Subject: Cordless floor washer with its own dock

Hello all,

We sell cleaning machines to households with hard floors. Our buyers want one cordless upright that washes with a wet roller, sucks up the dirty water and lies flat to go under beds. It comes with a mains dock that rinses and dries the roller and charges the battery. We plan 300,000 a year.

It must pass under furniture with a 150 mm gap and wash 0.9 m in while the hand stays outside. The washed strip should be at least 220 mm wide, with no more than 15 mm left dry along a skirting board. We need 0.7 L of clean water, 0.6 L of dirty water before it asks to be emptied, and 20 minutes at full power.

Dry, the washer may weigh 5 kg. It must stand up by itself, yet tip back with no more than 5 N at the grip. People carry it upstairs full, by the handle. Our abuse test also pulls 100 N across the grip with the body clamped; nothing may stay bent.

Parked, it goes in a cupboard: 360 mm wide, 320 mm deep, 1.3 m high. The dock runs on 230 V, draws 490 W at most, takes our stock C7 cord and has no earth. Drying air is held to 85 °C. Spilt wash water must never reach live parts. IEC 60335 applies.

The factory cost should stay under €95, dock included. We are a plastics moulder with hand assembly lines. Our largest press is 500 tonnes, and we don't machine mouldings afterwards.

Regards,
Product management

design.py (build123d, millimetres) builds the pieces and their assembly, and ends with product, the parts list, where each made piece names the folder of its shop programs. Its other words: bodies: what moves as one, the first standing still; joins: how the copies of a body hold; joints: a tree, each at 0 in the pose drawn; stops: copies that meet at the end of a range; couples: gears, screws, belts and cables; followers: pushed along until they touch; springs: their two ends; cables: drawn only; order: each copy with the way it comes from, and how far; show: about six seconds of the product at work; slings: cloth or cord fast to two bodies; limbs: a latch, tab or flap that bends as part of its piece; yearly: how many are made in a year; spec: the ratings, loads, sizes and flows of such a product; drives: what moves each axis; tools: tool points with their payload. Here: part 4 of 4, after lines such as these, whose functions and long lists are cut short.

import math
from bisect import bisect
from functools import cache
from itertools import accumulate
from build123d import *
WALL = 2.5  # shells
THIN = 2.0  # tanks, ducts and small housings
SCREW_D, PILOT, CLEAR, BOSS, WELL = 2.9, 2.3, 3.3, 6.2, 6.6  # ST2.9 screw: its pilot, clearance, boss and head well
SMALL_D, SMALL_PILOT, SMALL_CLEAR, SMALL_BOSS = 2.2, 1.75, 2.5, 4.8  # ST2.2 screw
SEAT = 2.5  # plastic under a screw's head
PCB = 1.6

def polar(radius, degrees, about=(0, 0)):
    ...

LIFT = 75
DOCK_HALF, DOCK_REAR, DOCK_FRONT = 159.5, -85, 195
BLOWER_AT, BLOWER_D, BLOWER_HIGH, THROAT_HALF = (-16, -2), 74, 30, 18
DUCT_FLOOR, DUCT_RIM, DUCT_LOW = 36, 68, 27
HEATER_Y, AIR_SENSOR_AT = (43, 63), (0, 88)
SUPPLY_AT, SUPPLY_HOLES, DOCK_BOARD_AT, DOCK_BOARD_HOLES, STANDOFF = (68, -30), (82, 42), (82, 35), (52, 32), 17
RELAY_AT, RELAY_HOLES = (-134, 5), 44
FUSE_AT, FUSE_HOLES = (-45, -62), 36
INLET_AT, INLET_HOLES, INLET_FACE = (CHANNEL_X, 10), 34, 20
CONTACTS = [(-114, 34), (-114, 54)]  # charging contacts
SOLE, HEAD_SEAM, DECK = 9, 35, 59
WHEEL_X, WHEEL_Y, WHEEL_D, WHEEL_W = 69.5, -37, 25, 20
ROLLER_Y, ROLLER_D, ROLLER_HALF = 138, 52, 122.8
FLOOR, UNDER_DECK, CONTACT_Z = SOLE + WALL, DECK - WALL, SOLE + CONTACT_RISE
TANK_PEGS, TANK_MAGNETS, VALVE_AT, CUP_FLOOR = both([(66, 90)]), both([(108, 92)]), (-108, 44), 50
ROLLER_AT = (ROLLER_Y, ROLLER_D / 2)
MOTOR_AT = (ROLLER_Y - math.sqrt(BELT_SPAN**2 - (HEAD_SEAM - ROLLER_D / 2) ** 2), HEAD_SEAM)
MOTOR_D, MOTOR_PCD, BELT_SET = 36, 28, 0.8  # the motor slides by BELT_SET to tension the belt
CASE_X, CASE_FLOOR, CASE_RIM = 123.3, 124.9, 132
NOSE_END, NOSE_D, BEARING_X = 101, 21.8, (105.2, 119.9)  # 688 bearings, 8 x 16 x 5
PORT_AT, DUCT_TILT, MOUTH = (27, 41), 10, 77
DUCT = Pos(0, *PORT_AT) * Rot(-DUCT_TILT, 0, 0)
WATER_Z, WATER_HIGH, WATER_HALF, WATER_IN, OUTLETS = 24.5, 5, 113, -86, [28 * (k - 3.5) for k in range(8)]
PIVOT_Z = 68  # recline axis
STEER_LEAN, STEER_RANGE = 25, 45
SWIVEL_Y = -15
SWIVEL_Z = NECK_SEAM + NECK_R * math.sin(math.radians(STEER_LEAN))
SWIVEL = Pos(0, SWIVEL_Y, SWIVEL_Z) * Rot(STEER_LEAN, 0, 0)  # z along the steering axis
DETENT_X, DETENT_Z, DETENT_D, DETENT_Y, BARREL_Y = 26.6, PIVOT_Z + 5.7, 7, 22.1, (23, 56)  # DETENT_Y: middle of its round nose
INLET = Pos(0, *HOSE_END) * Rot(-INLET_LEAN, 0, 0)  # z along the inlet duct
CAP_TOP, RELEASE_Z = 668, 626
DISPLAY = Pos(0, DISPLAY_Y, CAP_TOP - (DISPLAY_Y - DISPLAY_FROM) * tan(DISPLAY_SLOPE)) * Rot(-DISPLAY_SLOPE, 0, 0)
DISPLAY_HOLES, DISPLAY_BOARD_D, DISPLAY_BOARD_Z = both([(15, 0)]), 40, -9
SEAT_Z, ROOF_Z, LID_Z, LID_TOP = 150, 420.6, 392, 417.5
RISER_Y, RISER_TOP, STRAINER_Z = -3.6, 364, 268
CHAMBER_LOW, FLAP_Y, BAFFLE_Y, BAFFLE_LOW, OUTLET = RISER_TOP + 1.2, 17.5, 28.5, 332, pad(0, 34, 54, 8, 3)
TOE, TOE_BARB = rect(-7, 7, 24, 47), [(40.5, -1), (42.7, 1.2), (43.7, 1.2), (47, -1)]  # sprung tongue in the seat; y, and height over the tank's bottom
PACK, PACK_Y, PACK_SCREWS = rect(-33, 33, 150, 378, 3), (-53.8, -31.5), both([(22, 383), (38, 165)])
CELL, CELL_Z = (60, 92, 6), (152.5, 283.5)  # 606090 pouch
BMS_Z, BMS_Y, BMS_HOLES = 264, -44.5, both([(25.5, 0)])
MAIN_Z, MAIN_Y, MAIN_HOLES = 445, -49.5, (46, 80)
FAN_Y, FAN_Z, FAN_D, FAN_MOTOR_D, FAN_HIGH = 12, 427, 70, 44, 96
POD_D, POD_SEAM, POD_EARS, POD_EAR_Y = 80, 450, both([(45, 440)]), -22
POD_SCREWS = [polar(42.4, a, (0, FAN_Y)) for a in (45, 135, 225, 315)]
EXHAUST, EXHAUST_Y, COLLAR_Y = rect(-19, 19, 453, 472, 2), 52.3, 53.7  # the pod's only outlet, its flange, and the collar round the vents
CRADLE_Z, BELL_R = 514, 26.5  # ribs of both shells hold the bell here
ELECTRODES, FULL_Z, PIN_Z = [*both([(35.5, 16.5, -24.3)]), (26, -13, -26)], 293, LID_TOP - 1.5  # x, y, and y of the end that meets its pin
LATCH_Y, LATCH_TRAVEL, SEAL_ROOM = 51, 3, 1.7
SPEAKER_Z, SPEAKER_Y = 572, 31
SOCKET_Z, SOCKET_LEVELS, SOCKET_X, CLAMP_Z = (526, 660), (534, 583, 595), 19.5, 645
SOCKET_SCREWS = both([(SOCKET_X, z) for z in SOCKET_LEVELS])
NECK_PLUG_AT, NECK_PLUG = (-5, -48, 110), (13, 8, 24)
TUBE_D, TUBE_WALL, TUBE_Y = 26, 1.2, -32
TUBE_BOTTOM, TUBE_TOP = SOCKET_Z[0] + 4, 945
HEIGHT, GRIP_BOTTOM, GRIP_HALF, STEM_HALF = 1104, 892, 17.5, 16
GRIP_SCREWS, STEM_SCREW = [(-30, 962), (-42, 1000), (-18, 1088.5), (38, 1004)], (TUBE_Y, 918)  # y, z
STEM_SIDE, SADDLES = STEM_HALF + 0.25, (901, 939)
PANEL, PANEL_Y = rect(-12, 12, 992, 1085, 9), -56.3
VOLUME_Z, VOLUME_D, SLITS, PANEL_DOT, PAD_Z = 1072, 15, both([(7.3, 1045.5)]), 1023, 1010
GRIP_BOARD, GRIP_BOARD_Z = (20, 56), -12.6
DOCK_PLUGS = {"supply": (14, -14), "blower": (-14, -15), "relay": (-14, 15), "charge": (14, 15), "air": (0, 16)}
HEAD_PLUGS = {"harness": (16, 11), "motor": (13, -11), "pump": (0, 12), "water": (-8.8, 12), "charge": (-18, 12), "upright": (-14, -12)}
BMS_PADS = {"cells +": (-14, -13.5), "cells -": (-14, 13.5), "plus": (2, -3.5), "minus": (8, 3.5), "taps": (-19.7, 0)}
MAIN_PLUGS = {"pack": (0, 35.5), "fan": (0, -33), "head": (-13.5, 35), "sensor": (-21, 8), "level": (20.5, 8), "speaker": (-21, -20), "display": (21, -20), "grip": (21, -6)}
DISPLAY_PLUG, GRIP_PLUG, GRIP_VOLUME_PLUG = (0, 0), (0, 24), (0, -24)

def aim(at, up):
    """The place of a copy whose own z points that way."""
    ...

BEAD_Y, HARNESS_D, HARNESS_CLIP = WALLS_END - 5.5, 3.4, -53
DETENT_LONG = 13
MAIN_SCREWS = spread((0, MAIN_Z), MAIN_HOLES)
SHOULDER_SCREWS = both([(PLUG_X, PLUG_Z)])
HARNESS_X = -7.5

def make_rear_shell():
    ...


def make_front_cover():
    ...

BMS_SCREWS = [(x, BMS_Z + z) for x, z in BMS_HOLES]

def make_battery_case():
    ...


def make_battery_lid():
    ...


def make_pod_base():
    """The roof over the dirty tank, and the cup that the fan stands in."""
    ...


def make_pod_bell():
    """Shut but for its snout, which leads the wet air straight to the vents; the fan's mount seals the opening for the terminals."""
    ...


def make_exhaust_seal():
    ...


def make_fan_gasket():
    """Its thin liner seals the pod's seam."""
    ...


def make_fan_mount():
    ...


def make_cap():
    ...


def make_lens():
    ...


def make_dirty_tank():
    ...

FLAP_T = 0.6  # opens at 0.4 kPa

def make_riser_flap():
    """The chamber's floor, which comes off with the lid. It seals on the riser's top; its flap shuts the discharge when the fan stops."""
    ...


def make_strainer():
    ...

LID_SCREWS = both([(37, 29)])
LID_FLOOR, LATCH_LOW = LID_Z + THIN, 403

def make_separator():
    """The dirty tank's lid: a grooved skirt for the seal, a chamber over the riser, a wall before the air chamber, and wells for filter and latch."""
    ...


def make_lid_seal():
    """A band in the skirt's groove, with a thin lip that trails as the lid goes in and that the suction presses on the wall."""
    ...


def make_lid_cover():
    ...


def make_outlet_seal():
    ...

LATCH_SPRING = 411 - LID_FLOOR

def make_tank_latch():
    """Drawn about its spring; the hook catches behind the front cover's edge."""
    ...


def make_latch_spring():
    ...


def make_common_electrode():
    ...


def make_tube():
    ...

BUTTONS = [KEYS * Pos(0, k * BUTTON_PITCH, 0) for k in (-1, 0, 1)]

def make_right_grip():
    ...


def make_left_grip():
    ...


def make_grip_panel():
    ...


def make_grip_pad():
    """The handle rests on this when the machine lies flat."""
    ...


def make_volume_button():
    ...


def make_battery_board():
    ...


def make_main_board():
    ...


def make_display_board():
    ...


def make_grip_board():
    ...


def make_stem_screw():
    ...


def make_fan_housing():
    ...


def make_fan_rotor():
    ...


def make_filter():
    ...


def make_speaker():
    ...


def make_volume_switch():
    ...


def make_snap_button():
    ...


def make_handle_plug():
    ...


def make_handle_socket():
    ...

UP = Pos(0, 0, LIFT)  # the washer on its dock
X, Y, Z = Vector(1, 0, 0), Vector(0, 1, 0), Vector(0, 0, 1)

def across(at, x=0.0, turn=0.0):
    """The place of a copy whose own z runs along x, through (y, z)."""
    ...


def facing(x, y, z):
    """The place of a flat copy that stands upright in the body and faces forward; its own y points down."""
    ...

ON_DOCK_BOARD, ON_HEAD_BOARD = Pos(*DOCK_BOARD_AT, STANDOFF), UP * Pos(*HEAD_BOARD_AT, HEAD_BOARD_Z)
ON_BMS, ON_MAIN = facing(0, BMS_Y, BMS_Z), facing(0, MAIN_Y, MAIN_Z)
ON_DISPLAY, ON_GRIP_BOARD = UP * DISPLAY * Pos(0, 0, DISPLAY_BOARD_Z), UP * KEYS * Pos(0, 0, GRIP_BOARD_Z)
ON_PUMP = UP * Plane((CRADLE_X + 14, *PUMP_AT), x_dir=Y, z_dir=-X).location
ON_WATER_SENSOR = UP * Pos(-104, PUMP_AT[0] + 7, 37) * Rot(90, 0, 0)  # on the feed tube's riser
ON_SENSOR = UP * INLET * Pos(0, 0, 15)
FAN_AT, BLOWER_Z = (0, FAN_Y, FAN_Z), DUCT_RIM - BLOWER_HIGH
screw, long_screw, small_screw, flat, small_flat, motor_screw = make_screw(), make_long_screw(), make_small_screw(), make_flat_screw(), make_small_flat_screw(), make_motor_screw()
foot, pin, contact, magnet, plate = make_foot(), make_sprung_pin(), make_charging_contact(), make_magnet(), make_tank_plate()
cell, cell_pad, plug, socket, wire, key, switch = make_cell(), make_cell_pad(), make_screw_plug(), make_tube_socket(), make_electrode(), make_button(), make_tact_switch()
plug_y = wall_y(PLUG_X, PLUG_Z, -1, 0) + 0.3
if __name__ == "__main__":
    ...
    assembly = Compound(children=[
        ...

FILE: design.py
        UP * make_rear_shell(),  # Rear shell-1
        UP * make_front_cover(),  # Front cover-1
        *[UP * aim((x, -SEAT, z), -Y) * long_screw for x, z in SHOULDER_SCREWS],  # Shoulder screw
        *[UP * Plane((x, plug_y, z), x_dir=(math.copysign(0.87, x), 0, 0.5), z_dir=-Y).location * plug for x, z in SHOULDER_SCREWS],  # Screw plug
        UP * make_battery_case(),  # Battery case-1
        UP * make_battery_lid(),  # Battery lid-1
        *[facing(0, PACK_Y[0] + 1.5 + k * CELL[2], CELL_Z[0]) * Rot(0, 0, 180) * cell for k in range(3)],  # Cell
        *[facing(0, PACK_Y[0] + 1.5 + k * CELL[2], CELL_Z[1] + CELL[1]) * cell for k in range(3)],  # Cell
        *[facing(0, PACK_Y[0] + 1.5 + 3 * CELL[2], z) * cell_pad for z in (CELL_Z[0] + 44, CELL_Z[1] + 48)],  # Cell pad
        ON_BMS * make_battery_board(),  # Battery board-1
        *[facing(x, BMS_Y + PCB, z) * small_screw for x, z in BMS_SCREWS],  # Battery board screw
        *[facing(x, PACK_Y[1], z) * screw for x, z in PACK_SCREWS],  # Battery screw
        ON_MAIN * make_main_board(),  # Main board-1
        *[facing(x, MAIN_Y + PCB, z) * small_screw for x, z in MAIN_SCREWS],  # Main board screw
        UP * make_pod_base(),  # Pod base-1
        UP * make_pod_bell(),  # Pod bell-1
        *[UP * Pos(*at, POD_SEAM + WALL) * screw for at in POD_SCREWS],  # Pod screw
        *[facing(x, POD_EAR_Y + 2.2, z) * screw for x, z in POD_EARS],  # Pod ear screw
        UP * Pos(*FAN_AT) * make_fan_housing(),  # Fan housing-1
        UP * Pos(*FAN_AT) * make_fan_rotor(),  # Fan rotor-1
        UP * Pos(*FAN_AT) * make_fan_gasket(),  # Fan gasket-1
        UP * Pos(0, FAN_Y, FAN_Z + FAN_HIGH) * make_fan_mount(),  # Fan mount-1
        facing(0, EXHAUST_Y, (EXHAUST[0][1] + EXHAUST[2][1]) / 2) * make_exhaust_seal(),  # Exhaust seal-1
        *[facing(x, end, PIN_Z) * pin for x, _, end in ELECTRODES],  # Level pin
        facing(0, SPEAKER_Y, SPEAKER_Z) * make_speaker(),  # Speaker-1
        *[UP * Pos(0, TUBE_Y) * Rot(0, 0, turn) * socket for turn in (180, 0)],  # Tube socket
        *[facing(x, TUBE_Y + WALL, z) * long_screw for x, z in SOCKET_SCREWS],  # Socket screw
        *[UP * aim((side * SOCKET_X, TUBE_Y + side * WALL, CLAMP_Z), Y * side) * screw for side in (1, -1)],  # Clamp screw
        UP * Pos(0, TUBE_Y, TUBE_BOTTOM) * make_handle_socket(),  # Handle socket-1
        UP * make_cap(),  # Cap-1
        UP * DISPLAY * make_lens(),  # Lens-1
        ON_DISPLAY * make_display_board(),  # Display board-1
        *[ON_DISPLAY * aim((*at, 0), -Z) * small_screw for at in DISPLAY_HOLES],  # Display screw
        UP * make_dirty_tank(),  # Dirty tank-1
        UP * make_riser_flap(),  # Riser flap-1
        UP * make_strainer(),  # Strainer-1
        UP * make_separator(),  # Separator-1
        UP * make_lid_seal(),  # Lid seal-1
        UP * make_lid_cover(),  # Lid cover-1
        *[UP * Pos(*at, LID_TOP + THIN) * small_flat for at in LID_SCREWS],  # Lid screw
        UP * make_filter(),  # Filter-1
        UP * make_outlet_seal(),  # Outlet seal-1
        UP * Pos(0, LATCH_Y) * make_tank_latch(),  # Tank latch-1
        UP * Pos(0, LATCH_Y, LID_FLOOR) * make_latch_spring(),  # Latch spring-1
        *[UP * Pos(x, y) * wire for x, y, _ in ELECTRODES[:2]],  # Electrode
        UP * Pos(*ELECTRODES[2][:2]) * make_common_electrode(),  # Common electrode-1
        UP * Pos(0, TUBE_Y) * make_tube(),  # Tube-1
        UP * Pos(0, TUBE_Y, RELEASE_Z) * make_snap_button(),  # Snap button-1
        UP * Pos(0, TUBE_Y, TUBE_BOTTOM) * make_handle_plug(),  # Handle plug-1
        UP * make_right_grip(),  # Right grip-1
        UP * make_left_grip(),  # Left grip-1
        *[UP * aim((-SEAT, *at), -X) * long_screw for at in GRIP_SCREWS],  # Grip screw
        UP * aim((-STEM_SIDE, *STEM_SCREW), -X) * make_stem_screw(),  # Stem screw-1
        UP * make_grip_panel(),  # Grip panel-1
        UP * Plane((0, PANEL_Y - 1.8, PAD_Z), x_dir=X, z_dir=-Y).location * make_grip_pad(),  # Grip pad-1
        ON_GRIP_BOARD * make_grip_board(),  # Grip board-1
        *[UP * at * Pos(0, 0, GRIP_BOARD_Z + PCB) * switch for at in BUTTONS],  # Key switch
        *[UP * at * key for at in BUTTONS],  # Button
        UP * aim((0, PANEL_Y - 3.8 + 0.3, VOLUME_Z), -Y) * make_volume_button(),  # Volume button-1
        UP * Plane((0, PANEL_Y + 8.2, VOLUME_Z), x_dir=X, z_dir=-Y).location * make_volume_switch(),  # Volume switch-1
    ])


# ================================================================ product
GREY, DARK, BLACK, GLOSS, WHITE = "#565a5c plastic", "#303234 plastic", "#1e1e1e plastic", "#0a0a0a gloss plastic", "white plastic"


def made(material, finish, *names, **more):
    return {name: {"folder": name.lower().replace(" ", "_"), "material": material, "finish": finish, **more} for name in names}


def bought(what, *names, **more):
    return {name: {"bought": what, **more} for name in names}


def unit(what, material, finish, **grams):
    """A bought unit, with the mass of each of its pieces."""
    return {name.replace("_", " "): {"bought": what, "material": material, "finish": finish, "grams": mass} for name, mass in grams.items()}


def countersunk(d, long, *names):
    thread = {"male": True, "d": d, "pitch": -round(0.45 * d, 2), "from": [0, 0, -0.6 * d], "to": [0, 0, -long]}
    return bought(f"countersunk tapping screw ISO 7050 ST{d} x {long}", *names, material="stainless steel 304", finish="stainless steel", threads=[thread])


def copies(name, last, first=1):
    return [f"{name}-{k}" for k in range(first, last + 1)]


def several(**counts):
    return [copy for name, count in counts.items() for copy in copies(name.replace("_", " "), count)]


def one(*names):
    return [f"{name}-1" for name in names]


def put(what, way=None, travel=40, **more):
    step = {"put": [what if what[0] == "@" or what[-1].isdigit() else f"{what}-1"] if isinstance(what, str) else what, **more}
    return {**step, "from": list(way), "travel": travel} if way else step


def group(name, way, travel, *steps):
    """A group that is built aside, and the step that puts it in."""
    return [{"group": name, "steps": list(steps)}, put(f"@{name}", way, travel)]


def at(x, y, z):
    """A point of the washer, as it stands on the dock."""
    return [x, y, z + LIFT]


def on(place, spot, z=PCB):
    return list((place * Pos(*spot, z)).position)


def lead(d, finish, body, *points):
    """A lead through these points; a name among them is the body that carries those after it."""
    spots = []
    for p in points:
        body, spots = (p, spots) if isinstance(p, str) else (body, [*spots, (body, Vector(p))])
    ways = [(b - a) * (b - a).length + (c - b) * (c - b).length for (_, a), (_, b), (_, c) in zip(spots[:1] + spots, spots, spots[1:] + spots[-1:])]
    return {"d": d, "finish": finish, "through": [[name, [round(v, 2) for v in p], [round(v, 3) for v in way.normalized()]] for (name, p), way in zip(spots, ways)]}


STEER_AXIS, DUCT_AXIS, LENS_AXIS = [((place * Pos(*way)).position - place.position) for place, way in ((SWIVEL, Z), (DUCT, Y), (DISPLAY, Z))]
INLET_AXIS = (INLET * Pos(*Z)).position - INLET.position

PIECES = {
    **made("PC-ABS V0", "#3a3a3a plastic", "Dock base", "Dock tray"),
    **made("PC-ABS V0", BLACK, "Battery case", "Battery lid"),
    **made("PA6-GF30 V0", BLACK, "Hot air duct", "Duct cover"),
    **made("PC-ABS", GREY, "Chassis", "Head cover", "Neck", "Spine"),
    **made("ABS", GREY, "Rear shell", "Front cover", "Drive cover", "Pull cap"),
    **made("ABS", DARK, "Suction duct", "Distributor", "Roller core", "Roller cup", "Roller plug", "Pod base", "Pod bell"),
    **made("ABS", BLACK, "Right grip", "Left grip"),
    **made("PA6-GF30", DARK, "Yoke", "Trunnion bridge", "Drive case", "Tube socket"),
    **made("sintered steel", "blackened steel", "Motor pulley", "Roller pulley"),
    **made("PC", GLOSS, "Cap", "Grip panel"),
    **made("PC", "clear", "Clean tank floor", "Clean tank top", "Inlet duct"),
    **made("PC", "smoked clear", "Dirty tank", "Lens"),
    **made("PP", DARK, "Separator", "Lid cover", "Strainer", "Wheel hub"),
    **made("acetal (POM)", WHITE, "Trunnion bush", "Detent", "Thrust washer", "Drive dog"),
    **made("acetal (POM)", GREY, "Comb", "Axle keeper", "Tank latch"),
    **made("TPE", "#808284 rubber", "Wheel tread"),
    **made("TPU", "#808284 rubber", "Squeegee"),
    **made("rubber EPDM", "black rubber", "Foot", "Pump cradle", "Fan gasket", "Fan mount", "Grip pad"),
    **made("rubber EPDM", "#8c8e90 rubber", "Neck rest"),
    **made("rubber EPDM", "#565a5c rubber", "Screw plug"),
    **made("silicone", "#a0a2a4 rubber", "Fill cap", "Inlet seal", "Lid seal", "Riser flap"),
    **made("silicone", "#262626 rubber", "Button", "Volume button"),
    **made("foam", "black foam", "Cell pad", "Mouth gasket", "Outlet seal", "Exhaust seal"),  # the seals are closed-cell EPDM foam
    **made("stainless steel 304", "stainless steel", "Scraper", "Electrode", "Common electrode", "Detent spring", "Latch spring"),
    **made("stainless steel 303", "stainless steel", "Drive shaft"),
    **made("stainless steel 430", "stainless steel", "Tank plate"),
    **made("brass C260", "nickel", "Charging contact"),
    **made("aluminium 6063-T6", "#606062 anodised aluminium", "Tube"),
    **made("FR4", "green", "Dock board", "Head board", "Battery board", "Main board", "Display board", "Grip board"),
    **bought("TAPPING 2.9x9.5", "Dock fitting screw", "Blower screw", "Duct screw", "Drive screw", "Bridge screw", "Battery screw", "Pod screw", "Pod ear screw",
             "Clamp screw", finish="stainless steel"),
    **bought("TAPPING 2.9x13", "Dock screw", "Head screw", "Spine screw", "Shoulder screw", "Socket screw", "Grip screw", finish="stainless steel"),
    **bought("TAPPING 2.2x6.5", "Head board screw", "Scraper screw", "Battery board screw", "Main board screw", "Display screw", finish="stainless steel"),
    **countersunk(SCREW_D, 9.5, "Neck screw"),
    **countersunk(SCREW_D, 25, "Stem screw"),
    **countersunk(SMALL_D, 6.5, "Keeper screw", "Drive cover screw", "Lid screw"),
    **bought("ISO7380 M3x6", "Motor screw", "Dog screw", finish="stainless steel"),  # with a locking patch on the thread
    **bought("ISO2338 4x30", "Axle", finish="stainless steel"),
    **bought("BEARING 688", "Bearing inner ring", "Bearing outer ring"),  # stainless and sealed, S688-2RS
    **bought("MAGNET 10x3", "Cap magnet", "Tank magnet"),
    **bought("MAGNET 4x2", "Yoke magnet"),
    **bought("ORING 11.4x1.6", "Valve O-ring", material="rubber EPDM"),
    **bought("snap ring for shafts SW 42, no lugs, 2.3 x 1.5, groove 40.5 x 1.6", "Swivel circlip", material="spring steel", finish="blackened steel", grams=3.6, flexible=True),
    **bought("timing belt GT3, glass cord, 3 mm, 5 wide, endless, 267 long, 89 teeth", "Belt", material="rubber", finish="black rubber", grams=3, flexible=True),
    **bought("wire-reinforced TPU stretch hose 22 x 28 with cuffs", "Hose", material="TPU", finish="#2a2a2a rubber", grams=22, flexible=True),
    **bought("silicone tube 5 x 3, cut to length", "Suction tube", "Feed tube", material="silicone", finish="clear", grams=1, flexible=True),
    **bought("spring clip with a pin 6 x 6.5, single, for 26 mm tube", "Snap button", material="spring steel", finish="steel", grams=4, flexible=True),
    **unit("rotary shaft lip seal 8 x 18 x 4", "rubber NBR", "black rubber", Shaft_seal=1),
    **unit("microfibre pile sleeve 52 x 40 x 246", "microfibre fabric", "#c8c8cc fabric", Roller_pile=45),
    **unit("washable pleated filter cartridge 58 x 42 x 18", "felt in an ABS frame", "white", Filter=14),
    **unit("planetary gear motor 36 mm, 21.6 V, 880 rpm, 0.33 N m, 2.3 A", "steel and zinc", "zinc steel", Roller_motor=310, Roller_motor_shaft=4),
    **unit("brushed vacuum fan motor 70 mm, 21.6 V 170 W, 48000 rpm, 20 kPa", "zinc steel", "zinc steel", Fan_housing=290, Fan_rotor=160),
    **unit("brushless blower motor with wheel and scroll 75 x 30, 24 V 8 W", "PBT-GF30", "black plastic", Blower_housing=70, Blower_wheel=35),
    **unit("diaphragm water pump 24 V 2 W, 60 ml/min, with check valve", "steel and acetal", "white plastic", Pump=62),
    **unit("push-open check valve 12 mm with return spring", "ABS", "white plastic", Valve_body=1.5, Valve_poppet=0.5),
    **unit("PTC air heater 230 V, 430 W at most, with thermostat and thermal fuse, insulated, in a PPS frame", "aluminium and ceramic", "aluminium", Heater=70),
    **unit("NTC temperature sensor 10k, probe in a grommet, with leads", "silicone", "black rubber", Air_sensor=2),
    **unit("open frame power supply 230 V to 26 V, 1.5 A, 40 W, fused, constant current and voltage", "FR4 and parts", "green", Power_supply=105),
    **unit("power relay, flange mount, 24 V coil, 250 V 16 A", "PBT-GF30", "black plastic", Heater_relay=35),
    **unit("covered fuse holder, screwed, with fuse 5 x 20, T 2.5 A 250 V", "PBT-GF30", "black plastic", Mains_fuse=6),
    **unit("IEC appliance inlet C8, 2.5 A 250 V, right-angle, screwed", "PA6-GF30", "black plastic", Mains_inlet=6),
    **unit("sprung contact pin 5 x 14, 3 A", "brass", "gold", Charging_pin=1.2, Level_pin=1.2),
    **unit("high-rate lithium pouch cell 606090, 3.6 V, 4 Ah, 15 A", "cell in aluminium foil", "aluminium", Cell=80),
    **unit("reed switch sensor 16 x 6, sealed, pull-in 15 to 20 AT", "PBT-GF30", "black plastic", Upright_switch=1),
    **unit("infrared liquid sensor for 5 mm tube, clip-on, 5 V", "PC", "black plastic", Water_sensor=1.5),
    **unit("infrared turbidity sensor, clip-on, 5 V", "PC", "black plastic", Dirt_sensor=3),
    **unit("mylar cone voice speaker 28 x 5, 8 ohm, 0.8 W", "ABS", "black plastic", Speaker=6),
    **unit("tact switch 6 x 6 x 5", "PA6-GF30", "black plastic", Key_switch=0.3),
    **unit("sealed tact switch 12 x 12 x 4.3 with leads", "PA6-GF30", "black plastic", Volume_switch=1),
    **unit("in-line plug and socket, 8 poles, 3 mm pitch, 5 A, latching", "PA6-GF30", "black plastic", Neck_plug=3),
    **unit("round plug, 4 poles, keyed, for 26 mm tube", "PA6-GF30", "black plastic", Handle_plug=6),
    **unit("round socket, 4 poles, keyed", "PA6-GF30", "black plastic", Handle_socket=4),
}
PIECES["Roller motor"]["threads"] = [{"male": False, "d": 3, "pitch": 0.5, "from": [*polar(MOTOR_PCD / 2, a), 0],
                                      "to": [*polar(MOTOR_PCD / 2, a), -7]} for a in range(0, 360, 90)]

BODIES = {
    "dock": one("Dock base"),
    "blower": one("Blower wheel"),
    "head": [*one("Chassis", "Head cover", "Squeegee", "Head board", "Pump", "Pump cradle", "Upright switch", "Suction duct", "Mouth gasket", "Comb", "Scraper",
                  "Distributor", "Drive case", "Drive cover", "Roller motor", "Belt", "Shaft seal", "Pull cap", "Trunnion bridge", "Hose", "Suction tube", "Feed tube",
                  "Water sensor"),
             "Bearing inner ring-3",
             *several(Bearing_outer_ring=2, Head_screw=6, Charging_contact=2, Axle=2, Axle_keeper=2, Keeper_screw=4, Head_board_screw=2, Scraper_screw=4,
                      Drive_cover_screw=5, Drive_screw=2, Motor_screw=4, Cap_magnet=2, Tank_magnet=2, Bridge_screw=4, Trunnion_bush=2, Detent_spring=2)],
    "roller": [*one("Roller pulley", "Drive shaft", "Drive dog", "Dog screw", "Roller cup", "Roller plug", "Roller core", "Roller pile"),
               *copies("Bearing inner ring", 2), "Bearing outer ring-3"],
    "motor shaft": one("Roller motor shaft", "Motor pulley"),
    "right wheel": ["Wheel hub-1", "Wheel tread-1"],
    "left wheel": ["Wheel hub-2", "Wheel tread-2"],
    "right detent": ["Detent-1"],
    "left detent": ["Detent-2"],
    "clean tank": [*one("Clean tank floor", "Clean tank top", "Fill cap", "Valve body", "Valve poppet", "Valve O-ring"), *copies("Tank plate", 2)],
    "yoke": one("Yoke", "Yoke magnet", "Swivel circlip"),
    "body": [*one("Neck", "Thrust washer", "Neck rest", "Neck plug", "Inlet duct", "Dirt sensor", "Inlet seal", "Spine", "Rear shell", "Front cover", "Battery case",
                  "Battery lid", "Battery board", "Exhaust seal", "Main board", "Pod base", "Pod bell", "Fan housing", "Fan gasket", "Fan mount", "Speaker",
                  "Handle socket", "Cap", "Lens", "Display board", "Tube", "Snap button", "Handle plug", "Right grip", "Left grip", "Stem screw", "Grip panel",
                  "Grip pad", "Grip board", "Volume button", "Volume switch"),
             *several(Neck_screw=4, Spine_screw=6, Shoulder_screw=2, Screw_plug=2, Cell=6, Cell_pad=2, Battery_board_screw=2, Battery_screw=4, Main_board_screw=4,
                      Pod_screw=4, Pod_ear_screw=2, Level_pin=3, Tube_socket=2, Socket_screw=6, Clamp_screw=2, Display_screw=2, Grip_screw=4, Key_switch=3, Button=3)],
    "fan": one("Fan rotor"),
    "dirty tank": [*one("Dirty tank", "Riser flap", "Strainer", "Separator", "Lid seal", "Lid cover", "Filter", "Outlet seal", "Latch spring", "Common electrode"),
                   *several(Lid_screw=2, Electrode=2)],
    "latch": one("Tank latch"),
}


def joined(how, *pairs):
    """Each pair is two pieces or copies, or a list of copies and what they all sit in."""
    named = lambda name: name if name[-1].isdigit() else f"{name}-1"
    return [[named(copy), named(host), how] for what, host in pairs for copy in ([what] if isinstance(what, str) else what)]


JOINS = [
    # rubber on or in a seat, 0.3 to 0.7 tight
    *joined("press", (copies("Foot", 4), "Dock base"), (copies("Screw plug", 2), "Rear shell"), ("Pump", "Pump cradle"), ("Shaft seal", "Drive case"), ("Air sensor", "Duct cover"),
            ("Fill cap", "Clean tank top"), ("Inlet seal", "Spine"), ("Riser flap", "Separator"), ("Lid seal", "Separator"), ("Lid seal", "Dirty tank"),
            ("Suction tube", "Pump"), ("Suction tube", "Head cover"), ("Feed tube", "Pump"), ("Feed tube", "Suction duct")),
    # on ground seats, on flats between a shoulder and the cover, and in bosses under the lid's cover
    *joined("press", (copies("Bearing inner ring", 2), "Drive shaft"), ("Motor pulley", "Roller motor shaft"), ("Roller pulley", "Drive shaft"),
            ([*copies("Electrode", 2), "Common electrode"], "Separator")),
    # epoxy in moulded seats, against a shoulder
    *joined("glue", (copies("Bearing outer ring", 2), "Drive case"), ("Bearing outer ring-3", "Roller plug"), ("Bearing inner ring-3", "Pull cap")),
    *joined("glue", (copies("Charging pin", 2), "Dock tray"), (copies("Charging contact", 2), "Chassis"), (copies("Level pin", 3), "Spine"),
            (copies("Tank magnet", 2), "Head cover"), (copies("Tank plate", 2), "Clean tank floor"), ("Valve body", "Clean tank floor"), ("Upright switch", "Chassis"),
            ("Cap magnet-1", "Chassis"), ("Cap magnet-2", "Pull cap"), ("Yoke magnet", "Yoke"), ("Neck rest", "Neck"), ("Dirt sensor", "Inlet duct"),
            (one("Roller cup", "Roller plug", "Roller pile"), "Roller core"), (one("Roller cup", "Roller plug"), "Roller pile"), ("Mouth gasket", "Suction duct"),
            ("Outlet seal", "Filter"), ("Exhaust seal", "Pod bell"), ("Speaker", "Front cover"), ("Lens", "Cap"), ("Handle plug", "Tube"),
            ("Grip panel", "Right grip"), ("Grip pad", "Grip panel"), ("Volume switch", "Right grip")),
    *joined("press", ("Hose", "Suction duct")),
    *joined("glue", ("Drive cover", "Drive case")),  # only a bead of sealant on the rim, which peels off: the screws hold the cover
    # The cells are stacked with adhesive tape in a welded case: the pack is changed whole, by its plug and four screws.
    *[[a, b, "glue"] for k in (1, 2) for stack in [["Battery case-1", *copies("Cell", 3 * k, 3 * k - 2), f"Cell pad-{k}"]] for a, b in zip(stack, stack[1:])],
    *joined("weld", ("Battery lid", "Battery case"), ("Distributor", "Suction duct"), ("Clean tank top", "Clean tank floor")),  # ultrasonic
    *joined("snap", ("Squeegee", "Chassis"), ("Swivel circlip", "Yoke"), ("Cap", "Rear shell"), ("Cap", "Front cover"), ("Snap button", "Tube"),
            ("Snap button", "Tube socket")),
    *joined("clamp", ("Water sensor", "Feed tube")),
    *joined("solder", (copies("Key switch", 3), "Grip board")),
    *joined("magnet", ("Cap magnet-1", "Cap magnet-2")),
    *joined("rests", ("Strainer", "Dirty tank")),
    *joined("overmould", ("Wheel tread-1", "Wheel hub-1"), ("Wheel tread-2", "Wheel hub-2")),
]


def joint(name, kind, on_body, moves, where, axis, **more):
    return {"name": name, "type": kind, "on": on_body, "moves": moves, "at": where, "axis": list(axis), **more}


JOINTS = [
    joint("blower", "hinge", "dock", "blower", [*BLOWER_AT, BLOWER_Z + 15], Z),
    joint("undock", "slide", "dock", "head", at(0, 50, 0), Z, range=[0, 60], lifts_off=True, comes_out=True),
    joint("roller", "hinge", "head", "roller", at(NOSE_END + 10, *ROLLER_AT), -X),
    joint("roller motor", "hinge", "head", "motor shaft", at(CASE_X, *MOTOR_AT), -X),
    joint("right wheel", "hinge", "head", "right wheel", at(WHEEL_X, WHEEL_Y, WHEEL_D / 2), -X),
    joint("left wheel", "hinge", "head", "left wheel", at(-WHEEL_X, WHEEL_Y, WHEEL_D / 2), -X),
    joint("right detent", "slide", "head", "right detent", at(DETENT_X, DETENT_Y, DETENT_Z), Y, range=[0, 2]),
    joint("left detent", "slide", "head", "left detent", at(-DETENT_X, DETENT_Y, DETENT_Z), Y, range=[0, 2]),
    joint("clean tank", "slide", "head", "clean tank", at(0, 100, DECK), Z, range=[0, 30], lifts_off=True, comes_out=True),  # two magnets hold it too
    joint("recline", "hinge", "head", "yoke", at(0, 0, PIVOT_Z), X, range=[0, 90], after={"undock": 40}, holds_by=["Detent-1", "Yoke-1"]),
    joint("steer", "hinge", "yoke", "body", at(0, SWIVEL_Y, SWIVEL_Z), STEER_AXIS, range=[-STEER_RANGE, STEER_RANGE], after={"undock": 40, "recline": 65},
          holds_by="hand"),  # all of it from 15 to 73 degrees of recline; 32 each way when flat
    joint("fan", "hinge", "body", "fan", at(0, FAN_Y, FAN_Z + 50), Z),
    joint("dirty tank", "slide", "body", "dirty tank", at(0, 10, 280), Y, range=[0, 100], after={"latch": LATCH_TRAVEL}, comes_out=True,
          holds_by=["Tank latch-1", "Front cover-1"]),
    joint("latch", "slide", "dirty tank", "latch", at(0, LATCH_Y, 410), -Z, range=[0, LATCH_TRAVEL]),
]

DOCK_STEPS = [
    put("Dock base"), put(copies("Foot", 4), -Z, 10), put(one("Power supply", "Dock board", "Heater relay", "Mains fuse", "Mains inlet"), Z, 70),
    put(copies("Dock fitting screw", 14), Z, 70),
    *group("dock top", Z, 80, put("Dock tray"), put(copies("Charging pin", 2), -Z, 70),
           *group("duct", -Z, 100, put("Hot air duct"), put("Heater", Z), put("Duct cover", Z, 10), put("Air sensor", Z, 20)), put(copies("Duct screw", 4), -Z, 70),
           put(one("Blower housing", "Blower wheel"), path=[list(-Y * 6), list(-Z * 70)]), put(copies("Blower screw", 2), -Z, 70)),
    put(copies("Dock screw", 6), -Z, 80),
]
HEAD_STEPS = [
    put("Chassis"), put(copies("Charging contact", 2), -Z, 20),
    put("Squeegee", Y, 20), put("Head board", Z, 60), put(copies("Head board screw", 2), Z, 60),
    *group("pump", Z, 70, put("Pump"), put("Pump cradle", X, 30)), put(one("Upright switch", "Cap magnet"), Z, 45),
    *group("drive", Z, 75, put("Drive case"), put(one("Roller motor", "Roller motor shaft"), -X, 40), put(copies("Motor screw", 4), X, 20),
           put(one("Bearing inner ring", "Bearing outer ring"), -X, 15),
           put("Drive shaft", X, 50), put(["Bearing inner ring-2", "Bearing outer ring-2"], X, 20), put("Shaft seal", -X, 20), put("Drive dog", -X, 15),
           put("Dog screw", -X, 15),
           *group("belt", X, 15, put("Belt"), put("Motor pulley", X, 10), put("Roller pulley", -X, 10)), put("Drive cover", X, 10),
           put(copies("Drive cover screw", 5), X, 15)),
    put(copies("Drive screw", 2), Z, 45),
    *group("mouth", Z, 70, put("Suction duct"), put("Distributor", DUCT_AXIS, 20), put("Comb", DUCT_AXIS, 20), put("Scraper", DUCT_AXIS, 20),
           put(copies("Scraper screw", 4), DUCT_AXIS, 25), put("Mouth gasket", DUCT_AXIS, 20)),
    put("Feed tube", in_place="threaded"), put("Water sensor", -Y, 8), put("Suction tube", in_place="threaded"),
    *group("yoke", Z, 40, put("Yoke"), put("Yoke magnet", -X, 25), put("Trunnion bush-1", X, 25), put("Trunnion bush-2", -X, 25)),
    *group("bridge", Z, 60, put("Trunnion bridge"), put(copies("Detent spring", 2), -Y, 80), put(copies("Detent", 2), -Y, 60)), put(copies("Bridge screw", 4), -Z, 80),
    *group("cover", Z, 75, put("Head cover"), put(copies("Tank magnet", 2), Z, 10)), put(copies("Head screw", 6), -Z, 75),
    *[step for k in (1, 2) for step in group(f"wheel {k}", -Z, 30, put(f"Wheel hub-{k}"), put(f"Wheel tread-{k}", X, 25), put(f"Axle-{k}", X, 35))],
    put(copies("Axle keeper", 2), -Z, 15), put(copies("Keeper screw", 4), -Z, 15),
    *group("neck", STEER_AXIS, 50, put("Neck"), put("Neck rest", -Y, 15)),
    *[put(name, path=[list(STEER_AXIS * 8), list(Z * 80)]) for name in ("Thrust washer", "Swivel circlip")],
    *group("inlet", Z, 50, put("Inlet duct"), put("Dirt sensor", -INLET_AXIS, 30)), put("Hose", in_place="threaded"),
]
BODY_STEPS = [
    put("Neck plug", Z, 50),  # it parts the head's leads from the body's, which are laid in the rear shell before the battery
    *group("spine", Y, 75, put("Spine"), put(copies("Level pin", 3), -Y, 15)), put(copies("Neck screw", 4), Z, 20), put("Inlet seal", Z, 10),
    *group("back", -Y, 130, put("Rear shell"),
           *group("battery", Y, 60, put("Battery case"), put("Battery board", Y, 25), put(copies("Battery board screw", 2), Y, 25),
                  *[put([f"Cell-{k}", f"Cell-{k + 3}"], Y, 25) for k in (1, 2, 3)],
                  put(copies("Cell pad", 2), Y, 10), put("Battery lid", Y, 10)),
           put(copies("Battery screw", 4), Y, 50), put("Main board", Y, 60), put(copies("Main board screw", 4), Y, 60),
           put("Tube socket-1", Y, 55), put("Handle socket", Y, 50), put("Tube socket-2", Y, 40),
           put([*copies("Socket screw", 6), "Clamp screw-1"], Y, 50), put("Clamp screw-2", -Y, 20),
           *group("pod", Y, 60, put("Pod base"), put("Fan gasket", Z, 35), put(one("Fan housing", "Fan rotor"), Z, 35),
                  put("Fan mount", Z, 25), put("Pod bell", Z, 90), put(copies("Pod screw", 4), Z, 90), put("Exhaust seal", Y, 10)),
           put(copies("Pod ear screw", 2), Y, 90)),
    put(copies("Spine screw", 6), Y, 60),
    *group("dirty tank", Y, 100, put("Dirty tank"), put("Strainer", Z, 130),
           *group("lid", Z, 105, put("Separator"), put("Lid seal", -Z, 70), put("Riser flap", -Z, 45), put([*copies("Electrode", 2), "Common electrode-1"], Z, 130),
                  put("Latch spring", Z, 30), put("Tank latch", Z, 25), put("Lid cover", Z, 12),
                  put(copies("Lid screw", 2), Z, 12), put("Filter", Z, 25), put("Outlet seal", Z, 10))),
    *group("front", Y, 70, put("Front cover"), put("Speaker", -Y, 40)), put(copies("Shoulder screw", 2), -Y, 80), put(copies("Screw plug", 2), -Y, 35),
    put("Cap", Z, 80), *group("display", LENS_AXIS, 25, put("Lens"), put("Display board", -LENS_AXIS, 10), put(copies("Display screw", 2), -LENS_AXIS, 12)),
    *group("handle", Z, 145, put("Right grip"), *group("tube", -X, 35, put("Tube"), put("Snap button", -Z, 105), put("Handle plug", -Z, 20)),
           *group("keys", -X, 25, put("Grip board"), put(copies("Key switch", 3), Y, 10)), put("Volume switch", -X, 20),
           put([*copies("Button", 3), "Volume button-1"], -X, 20),
           put("Left grip", -X, 25), put([*copies("Grip screw", 4), "Stem screw-1"], -X, 35),
           *group("panel", -Y, 10, put("Grip panel"), put("Grip pad", -Y, 8))),
    *group("roller", -X, 265, put("Roller core"), put("Roller cup", X, 40), put("Roller plug", -X, 20), put("Roller pile", X, 255),
           put(["Bearing inner ring-3", "Bearing outer ring-3"], -X, 10),
           *group("pull cap", -X, 15, put("Pull cap"), put("Cap magnet-2", X, 15))),
    *group("clean tank", Z, 30, put("Clean tank floor"), put(copies("Tank plate", 2), -Z, 10),
           *group("valve", -Z, 20, put(one("Valve body", "Valve poppet")), put("Valve O-ring", -Z, 8)),
           put("Clean tank top", Z, 20), put("Fill cap", Z, 12)),
]

MAINS, RED, DARK_LEAD, BLUE, GREY_LEAD = "brown plastic", "red plastic", "black plastic", "blue plastic", "grey plastic"
PLUG_HIGH = PCB + 5
LIVE, NEUTRAL = [(INLET_AT[0] + u, INLET_AT[1] + 13, INLET_FACE + 6) for u in (4.3, -4.3)]
FUSE_IN, FUSE_OUT = [(FUSE_AT[0] + u, FUSE_AT[1], STANDOFF + 20) for u in (-10, 10)]
RELAY_PINS = [(RELAY_AT[0] + u, RELAY_AT[1] + v, STANDOFF + 31) for v in (-9, 9) for u in (7, -7)]
DOCK_PLUG, HEAD_PLUG, MAIN_PLUG = [lambda name, u=0, v=0, place=place, plugs=plugs: on(place, (plugs[name][0] + u, plugs[name][1] + v), PLUG_HIGH)
                                   for place, plugs in ((ON_DOCK_BOARD, DOCK_PLUGS), (ON_HEAD_BOARD, HEAD_PLUGS), (ON_MAIN, MAIN_PLUGS))]
WAY_UP = PACK_Y[0] - 1.85  # leads climb here, behind the battery
NECK_LOW, NECK_HIGH = [lambda x, z=NECK_PLUG_AT[2] + rise: at(x, NECK_PLUG_AT[1], z) for rise in (0, NECK_PLUG[2])]
SENSOR_X = HARNESS_X + 4.7


def dock_leads():
    heater = [(-40, y, DUCT_RIM - 3) for y in (50.5, 55.5)]
    yield lead(1.8, MAINS, "dock", LIVE, (-87, 36, 30), (-78, 34, 44), (-70, 0, 52), (-60, -48, 56), (FUSE_IN[0], FUSE_IN[1], 50), FUSE_IN)
    yield lead(1.8, MAINS, "dock", FUSE_OUT, (-33, -62, 50), (-10, -60, 54), (20, -44, 46), (28.5, -35, 38), (28.5, -34, 28))
    yield lead(1.8, BLUE, "dock", NEUTRAL, (-96, 38, 31), (-86, 36, 48), (-72, -6, 57), (-50, -44, 58), (0, -50, 50), (22, -34, 42), (28.5, -27, 36), (28.5, -26, 28))
    yield lead(1.8, MAINS, "dock", FUSE_OUT, (-36, -64, 52), (-60, -62, 64), (-104, -20, 68), (-123, -6, 70), (*RELAY_PINS[0][:2], 62), RELAY_PINS[0])
    yield lead(1.8, MAINS, "dock", RELAY_PINS[1], (*RELAY_PINS[1][:2], 64), (-132, 4, 74), (-100, 14, 70), (-68, 44, 65), (-54, *heater[0][1:]), heater[0])
    yield lead(1.8, BLUE, "dock", NEUTRAL, (-98, 40, 29), (-88, 54, 48), (-70, 56, 63), (-54, *heater[1][1:]), heater[1])
    for k, (finish, u) in enumerate(((RED, -1.25), (DARK_LEAD, 1.25))):
        yield lead(1.5, finish, "dock", (107.5, -32 + 4 * k, 28), (106 + 3 * k, -22, 42), (97 + 3 * k, 10, 40), DOCK_PLUG("supply", 1.6 * u))
        yield lead(1.2, finish, "dock", (*polar(BLOWER_D / 2, 10 + 4 * k, BLOWER_AT), 56), (40, 8 + 3 * k, 54), (64 + 2 * k, 17, 40), DOCK_PLUG("blower", 2 * u))
        yield lead(1.2, finish, "dock", RELAY_PINS[2 + k], (*RELAY_PINS[2 + k][:2], 62), (-132 - 4 * k, 30, 64), (-126 - 4 * k, 52, 42), (-100, 66 + 2 * k, 25),
                   (30, 62 + 2 * k, 26), (58, 56 + 2 * k, 36), DOCK_PLUG("relay", 1.6 * u))
        yield lead(1.5, finish, "dock", (*CONTACTS[k], LIFT + CONTACT_Z - 15), (-113, 40 + 16 * k, 52), (-100, 71 + 2 * k, 31), (30, 70 + 2 * k, 28), (84, 60 + 2 * k, 38),
                   DOCK_PLUG("charge", u))
        yield lead(1, GREY_LEAD, "dock", (AIR_SENSOR_AT[0] + 4, AIR_SENSOR_AT[1] + u, DUCT_RIM + 3.5), (44, 86 + u, 74), (70, 78 + u, 68), (80 + u, 58, 42), DOCK_PLUG("air", u))


def head_leads():
    for k, (finish, u) in enumerate(((RED, -1.25), (DARK_LEAD, 1.25))):
        terminal = on(across(MOTOR_AT, CASE_X, -5), (24 * k - 12, 0), -78)
        yield lead(1.5, finish, "head", at(*CONTACTS[k], CONTACT_Z + 7.5), at(-116 - 2 * k, 34 + 18 * k, 30 + 4 * k), at(-116 - 2 * k, 30 + 6 * k, 39 + 3 * k),
                   at(-110 + 3 * k, 20, 40), HEAD_PLUG("charge", u))
        yield lead(1.6, finish, "head", HEAD_PLUG("motor", 1.6 * u), at(-72 + 3 * k, -4, 40), at(-62 + 3 * k, 20, 34), at(-50, 26 + 2 * k, 22), at(-34, 36 + 2 * k, 15),
                   at(22, 37 + 2 * k, 15), at(38, 33 + 16 * k, 24), terminal)
        yield lead(1.2, finish, "head", HEAD_PLUG("pump", -u), at(-82, 21 + 2 * k, 41), at(-46, 30 + 2 * k, 44), at(-32, 39 + 12 * k, 36),
                   on(ON_PUMP, (16 * k - 8, 0), -2))
        yield lead(1.2, GREY_LEAD, "head", at(-34.4, 3, 50.5 + 3 * k), at(-34.5, 19, 50 + 3 * k), at(-44, 26, 49 + 3 * k), at(-62, 14, 47 + 3 * k),
                   at(-94, -6, 41 + 3 * k), HEAD_PLUG("upright", -u))
    yield lead(2, GREY_LEAD, "head", on(ON_WATER_SENSOR, (2.5, 0), 8), at(-100, 38, 38), at(-97, 20, 39), HEAD_PLUG("water"))
    yield lead(HARNESS_D, DARK_LEAD, "head", HEAD_PLUG("harness"), at(-72, 10, 48), at(-66, 1, 64), at(-57, 0, PIVOT_Z), at(-48, 0, PIVOT_Z),
               "yoke", at(-28, 0, PIVOT_Z), at(-19, -0.5, 69.5), on(UP * SWIVEL, (-12.8, 9), -4),
               "body", on(UP * SWIVEL, (-13.6, 8.2), 10), at(-19, -24, 103), at(-15, -39, 100), at(HARNESS_X - 1, NECK_PLUG_AT[1] + 1, 104), NECK_LOW(HARNESS_X))
    yield lead(2, GREY_LEAD, "body", on(ON_SENSOR, (19.5, 0), 3), at(22.5, -14, 131), at(21, -28, 122), at(12, -40, 104), at(SENSOR_X + 1, NECK_PLUG_AT[1] + 1, 104), NECK_LOW(SENSOR_X))


def body_leads():
    yield lead(HARNESS_D, DARK_LEAD, "body", NECK_HIGH(HARNESS_X), at(HARNESS_X, -51, 141), *[at(HARNESS_X, WAY_UP, z) for z in (147, 152, 372, 378)], at(-11, -47, 388),
               MAIN_PLUG("head", 0, 10), MAIN_PLUG("head"))
    yield lead(2, GREY_LEAD, "body", NECK_HIGH(SENSOR_X), at(SENSOR_X, -51, 141), *[at(SENSOR_X, WAY_UP, z) for z in (147, 152, 372, 378)], at(-5, -46, 387),
               at(-10, -34, 402), at(-18, -34, 428), MAIN_PLUG("sensor"))
    low, high = CELL_Z[0] + CELL[1] + 1.5, CELL_Z[1] - 1.5
    tab = lambda side, layer, z: Vector(at(side * 14, PACK_Y[0] + 1.5 + (layer + 0.5) * CELL[2], z))
    links = [(tab(1, 0, low), tab(1, 1, low)), (tab(-1, 1, low), tab(-1, 2, low)), (tab(1, 2, low), tab(1, 2, high)), (tab(-1, 2, high), tab(-1, 1, high)),
             (tab(1, 1, high), tab(1, 0, high))]
    yield lead(2, DARK_LEAD, "body", tab(-1, 0, low), at(-14, -48.5, low + 3), on(ON_BMS, BMS_PADS["cells -"], 0))
    yield lead(2, RED, "body", tab(-1, 0, high), at(-14, -48.5, high - 3), on(ON_BMS, BMS_PADS["cells +"], 0))
    for k, (a, b) in enumerate(links):  # the cells in series, and a sense wire from each link
        yield lead(1.6, GREY_LEAD, "body", a, b)
        yield lead(0.8, BLUE, "body", max(a, b, key=lambda p: p.Y), at(-12, -33.5, BMS_Z + 4 - 2 * k), on(ON_BMS, (BMS_PADS["taps"][0], 2 * k - 4), PLUG_HIGH))
    for finish, name, u in ((RED, "plus", -2.5), (DARK_LEAD, "minus", 2.5)):
        x, down = BMS_PADS[name]
        yield lead(2.4, finish, "body", on(ON_BMS, BMS_PADS[name], 0), at(x, -53.5, BMS_Z - down), at(x, WAY_UP, BMS_Z - down + 4), at(x, WAY_UP, BMS_Z - down + 10),
                   at(x, WAY_UP, 372), at(x, WAY_UP, 378), at(x, -48, 386), MAIN_PLUG("pack", u, 12), MAIN_PLUG("pack", u))
        yield lead(2.4, finish, "body", MAIN_PLUG("fan", u), MAIN_PLUG("fan", u, -16), at(3.5 * u, -22, 512), at(4.6 * u, -15, 530), at(4.4 * u, 0, 539),
                   at(4 * u, FAN_Y, FAN_Z + FAN_HIGH + 7))
    for (x, _, end), v in zip(ELECTRODES, (0, 2.5, -2.5)):
        yield lead(1.2, BLUE, "body", at(x, end - 14, PIN_Z), at(x - math.copysign(2, x), -42, PIN_Z + 5), at(x / 4 + 14, -36, 433 - v), MAIN_PLUG("level", 0, v))
    for k, finish in enumerate((RED, DARK_LEAD)):
        yield lead(1.2, finish, "body", at(20 * k - 10, SPEAKER_Y - 4.5, SPEAKER_Z), at(8 * k - 14, 14, 562), at(2 * k - 19, -16, 538), at(2 * k - 18, -24, CRADLE_Z),
                   at(2 * k - 21, -34, 476), MAIN_PLUG("speaker", 0, 2 * k - 1))
    yield lead(2.8, GREY_LEAD, "body", on(ON_DISPLAY, DISPLAY_PLUG, -4), at(8, 2, 622), at(17, -6, 562), at(17, -24, CRADLE_Z), at(20, -34, 476), MAIN_PLUG("display"))
    for u in (-1.3, 1.3):  # two twin leads to the grip, and one pair on to the volume switch
        yield lead(1.8, GREY_LEAD, "body", at(2 * u, TUBE_Y, TUBE_BOTTOM - 9), at(4 + u, -34, 508), at(12 + u, -35, 480), at(16 + u, -35, 458), MAIN_PLUG("grip", 0, u))
        yield lead(1.8, GREY_LEAD, "body", at(5 * u, TUBE_Y, TUBE_BOTTOM + 14), at(5.6 * u, TUBE_Y, 640), at(2 * u, -27, 880), at(2 * u, -25, STEM_SCREW[1]), at(u, -25, 945),
                   at(u, -14, 967), at(u, 24, 990), at(u, 44, 999), at(u, 43, 1016), on(ON_GRIP_BOARD, (u, GRIP_PLUG[1]), -4))
        yield lead(1, BLUE, "body", at(u - 2, PANEL_Y + 8.2, VOLUME_Z), at(u - 2, -40, 1077), at(u, -18, 1080), at(u, 14, 1081),
                   on(ON_GRIP_BOARD, (u, GRIP_VOLUME_PLUG[1]), -4))


CABLES = [*dock_leads(), *head_leads(), *body_leads()]

product = {
    "name": "Cordless lay-flat floor washer on its drying dock",
    "yearly": 300000,
    "pieces": PIECES,
    "bodies": BODIES,
    "joins": JOINS,
    "joints": JOINTS,
    "stops": [{"joint": "recline", "at": 0, "between": ["Yoke-1", "Chassis-1"]}, {"joint": "recline", "at": 90, "between": ["Neck rest-1", "Chassis-1"]},
              *[{"joint": "steer", "at": end, "between": ["Yoke-1", "Neck-1"]} for end in (-STEER_RANGE, STEER_RANGE)],
              {"joint": "latch", "at": 0, "between": ["Tank latch-1", "Lid cover-1"]},
              {"joint": "latch", "at": LATCH_TRAVEL, "between": ["Tank latch-1", "Separator-1"]}],
    "couples": [{"follows": "roller motor", "drive": "roller", "between": ["Motor pulley-1", "Roller pulley-1"], "belt": "Belt-1"}],
    "followers": [*[{"joint": f"{side} detent", "between": [f"Detent-{k}", "Yoke-1"], "toward": -1} for k, side in ((1, "right"), (2, "left"))],
                  {"joint": "toe", "between": ["toe", "Dirty tank-1"], "toward": -1}],
    "springs": [*[{"copy": f"Detent spring-{k}", "from": ["head", at(x, BARREL_Y[1] - 2, DETENT_Z)], "to": [f"{side} detent", at(x, DETENT_Y + DETENT_LONG, DETENT_Z)]}
                  for k, side, x in ((1, "right", DETENT_X), (2, "left", -DETENT_X))],
                {"copy": "Latch spring-1", "from": ["dirty tank", at(0, LATCH_Y, LID_FLOOR)], "to": ["latch", at(0, LATCH_Y, LID_FLOOR + LATCH_SPRING)]}],
    "limbs": [{"name": "flap", "of": "Riser flap-1", "box": [[-30, FLAP_Y + 1, RISER_TOP], [30, BAFFLE_Y, CHAMBER_LOW + 0.1]], "at": at(0, FLAP_Y + 1, CHAMBER_LOW - FLAP_T / 2),
               "axis": [-1, 0, 0], "range": [0, 70]},
              {"name": "toe", "of": "Spine-1", "box": [[TOE[0][0] - 0.5, TOE[0][1] + 0.5, SEAT_Z - 4], [TOE[1][0] + 0.5, TOE[2][1] + 0.5, SEAT_Z + 2]],
               "at": at(0, TOE[0][1] + 0.5, SEAT_Z - 1.5), "axis": [-1, 0, 0], "range": [0, 5]}],
    "slings": [["Hose-1", "head", "body"]],
    "drives": [{"joint": "roller", "by": one("Roller motor", "Roller motor shaft"), "rated": 0.62, "peak": 1.0, "speed": 440 * 6, "brake": False},
               {"joint": "fan", "by": one("Fan housing", "Fan rotor"), "rated": 0.025, "peak": 0.034, "speed": 48000 * 6, "brake": False},
               {"joint": "blower", "by": one("Blower housing", "Blower wheel"), "rated": 0.01, "peak": 0.02, "speed": 4000 * 6, "brake": False}],
    "tools": [{"on": "Roller pile-1", "at": at(0, ROLLER_Y, 0), "payload_kg": 2}],  # the 20 N that press the roller down, 0.8 kg of clean water included
    # Rails: 230 V, 2.1 A from the inlet through the fuse to the supply, and through the relay to the heater; class II, with no metal to earth.
    # 26 V, 1.5 A from the supply to the dock board: 25.2 V at the cells, behind three diodes. The mains cord, in its bay underneath, is left out
    # 21.6 V, 11 A from six cells through the battery board's fuse and switches to the main board. Its power latch, woken by the power key or the dock,
    # feeds 5 V, 0.3 A, and 3 A through a 4 A fuse, the neck's plug and the harness to the head.
    # Dock board: switches for the blower (0.33 A) and the relay's coil, which the air sensor opens at 85 degrees C; a fused output to the charging pins.
    # Head board: bridge for the roller motor (2.3 A, limited to 3.6 A), switch that pulses the pump (0.1 A) to 30 ml/min on average, upright switch, water sensor, charging contacts.
    # Main board: switches for the fan motor (8 A, limited to 11 A, with a 12 A fuse) and for charging, whose pulses call for the dock's hot air; amplifier
    # for the speaker; inputs for the fan's and the head's current (a jam), the pack's voltage, dirt sensor and three level pins; leads to the display board
    # and, through the handle's plug, to the grip board with its keys and the volume switch.
    # The controller stops all drives on the power key, the upright switch, a full or an empty tank, or a jam. No brakes, no encoders.
    "cables": CABLES,
    "order": [*DOCK_STEPS, *group("washer", Z, 60, *HEAD_STEPS, *BODY_STEPS)],
    "show": [{"move": {"roller": 540, "fan": 1440, "blower": 720, "flap": 65}, "seconds": 1, "steady": True},
             {"move": {"undock": 40}, "seconds": 0.6},
             {"move": {"recline": 65, "roller": 1080, "fan": 2880, "right wheel": 360, "left wheel": 360}, "seconds": 1},
             {"move": {"steer": 40, "roller": 1440, "fan": 3960}, "seconds": 0.7},
             {"move": {"steer": -40, "roller": 1980, "fan": 5400}, "seconds": 1},
             {"move": {"steer": 0, "roller": 2340, "fan": 6480}, "seconds": 0.6},
             {"move": {"recline": 90, "roller": 2700, "fan": 7560}, "seconds": 0.8},
             {"move": {"recline": 0, "flap": 0}, "seconds": 1},
             {"move": {"undock": 0}, "seconds": 0.5}],
    "spec": {"grams": 4500 + 1500,
             "size": [2 * DOCK_HALF, None, HEIGHT + LIFT], "volts": 230, "watts": 477, "hot": {"Heater-1": 110},
             "flows": [{"of": "water", "bar": 0.3, "in": at(VALVE_AT[0], 80, DECK + 10), "out": on(UP * DUCT, (OUTLETS[3], MOUTH + 8), WATER_Z), "bore": 1.5},
                       {"of": "air", "bar": 0.2, "in": on(UP * DUCT, (0, MOUTH - 5), 0), "out": at(0, RISER_Y, RISER_TOP - 5), "bore": 20},
                       {"of": "air", "bar": 0.2, "in": at(0, RISER_Y, RISER_TOP - 5), "out": at(0, BAFFLE_Y + 5.5, LID_FLOOR + 2), "open": {"flap": 70}, "bore": 5}]},
}
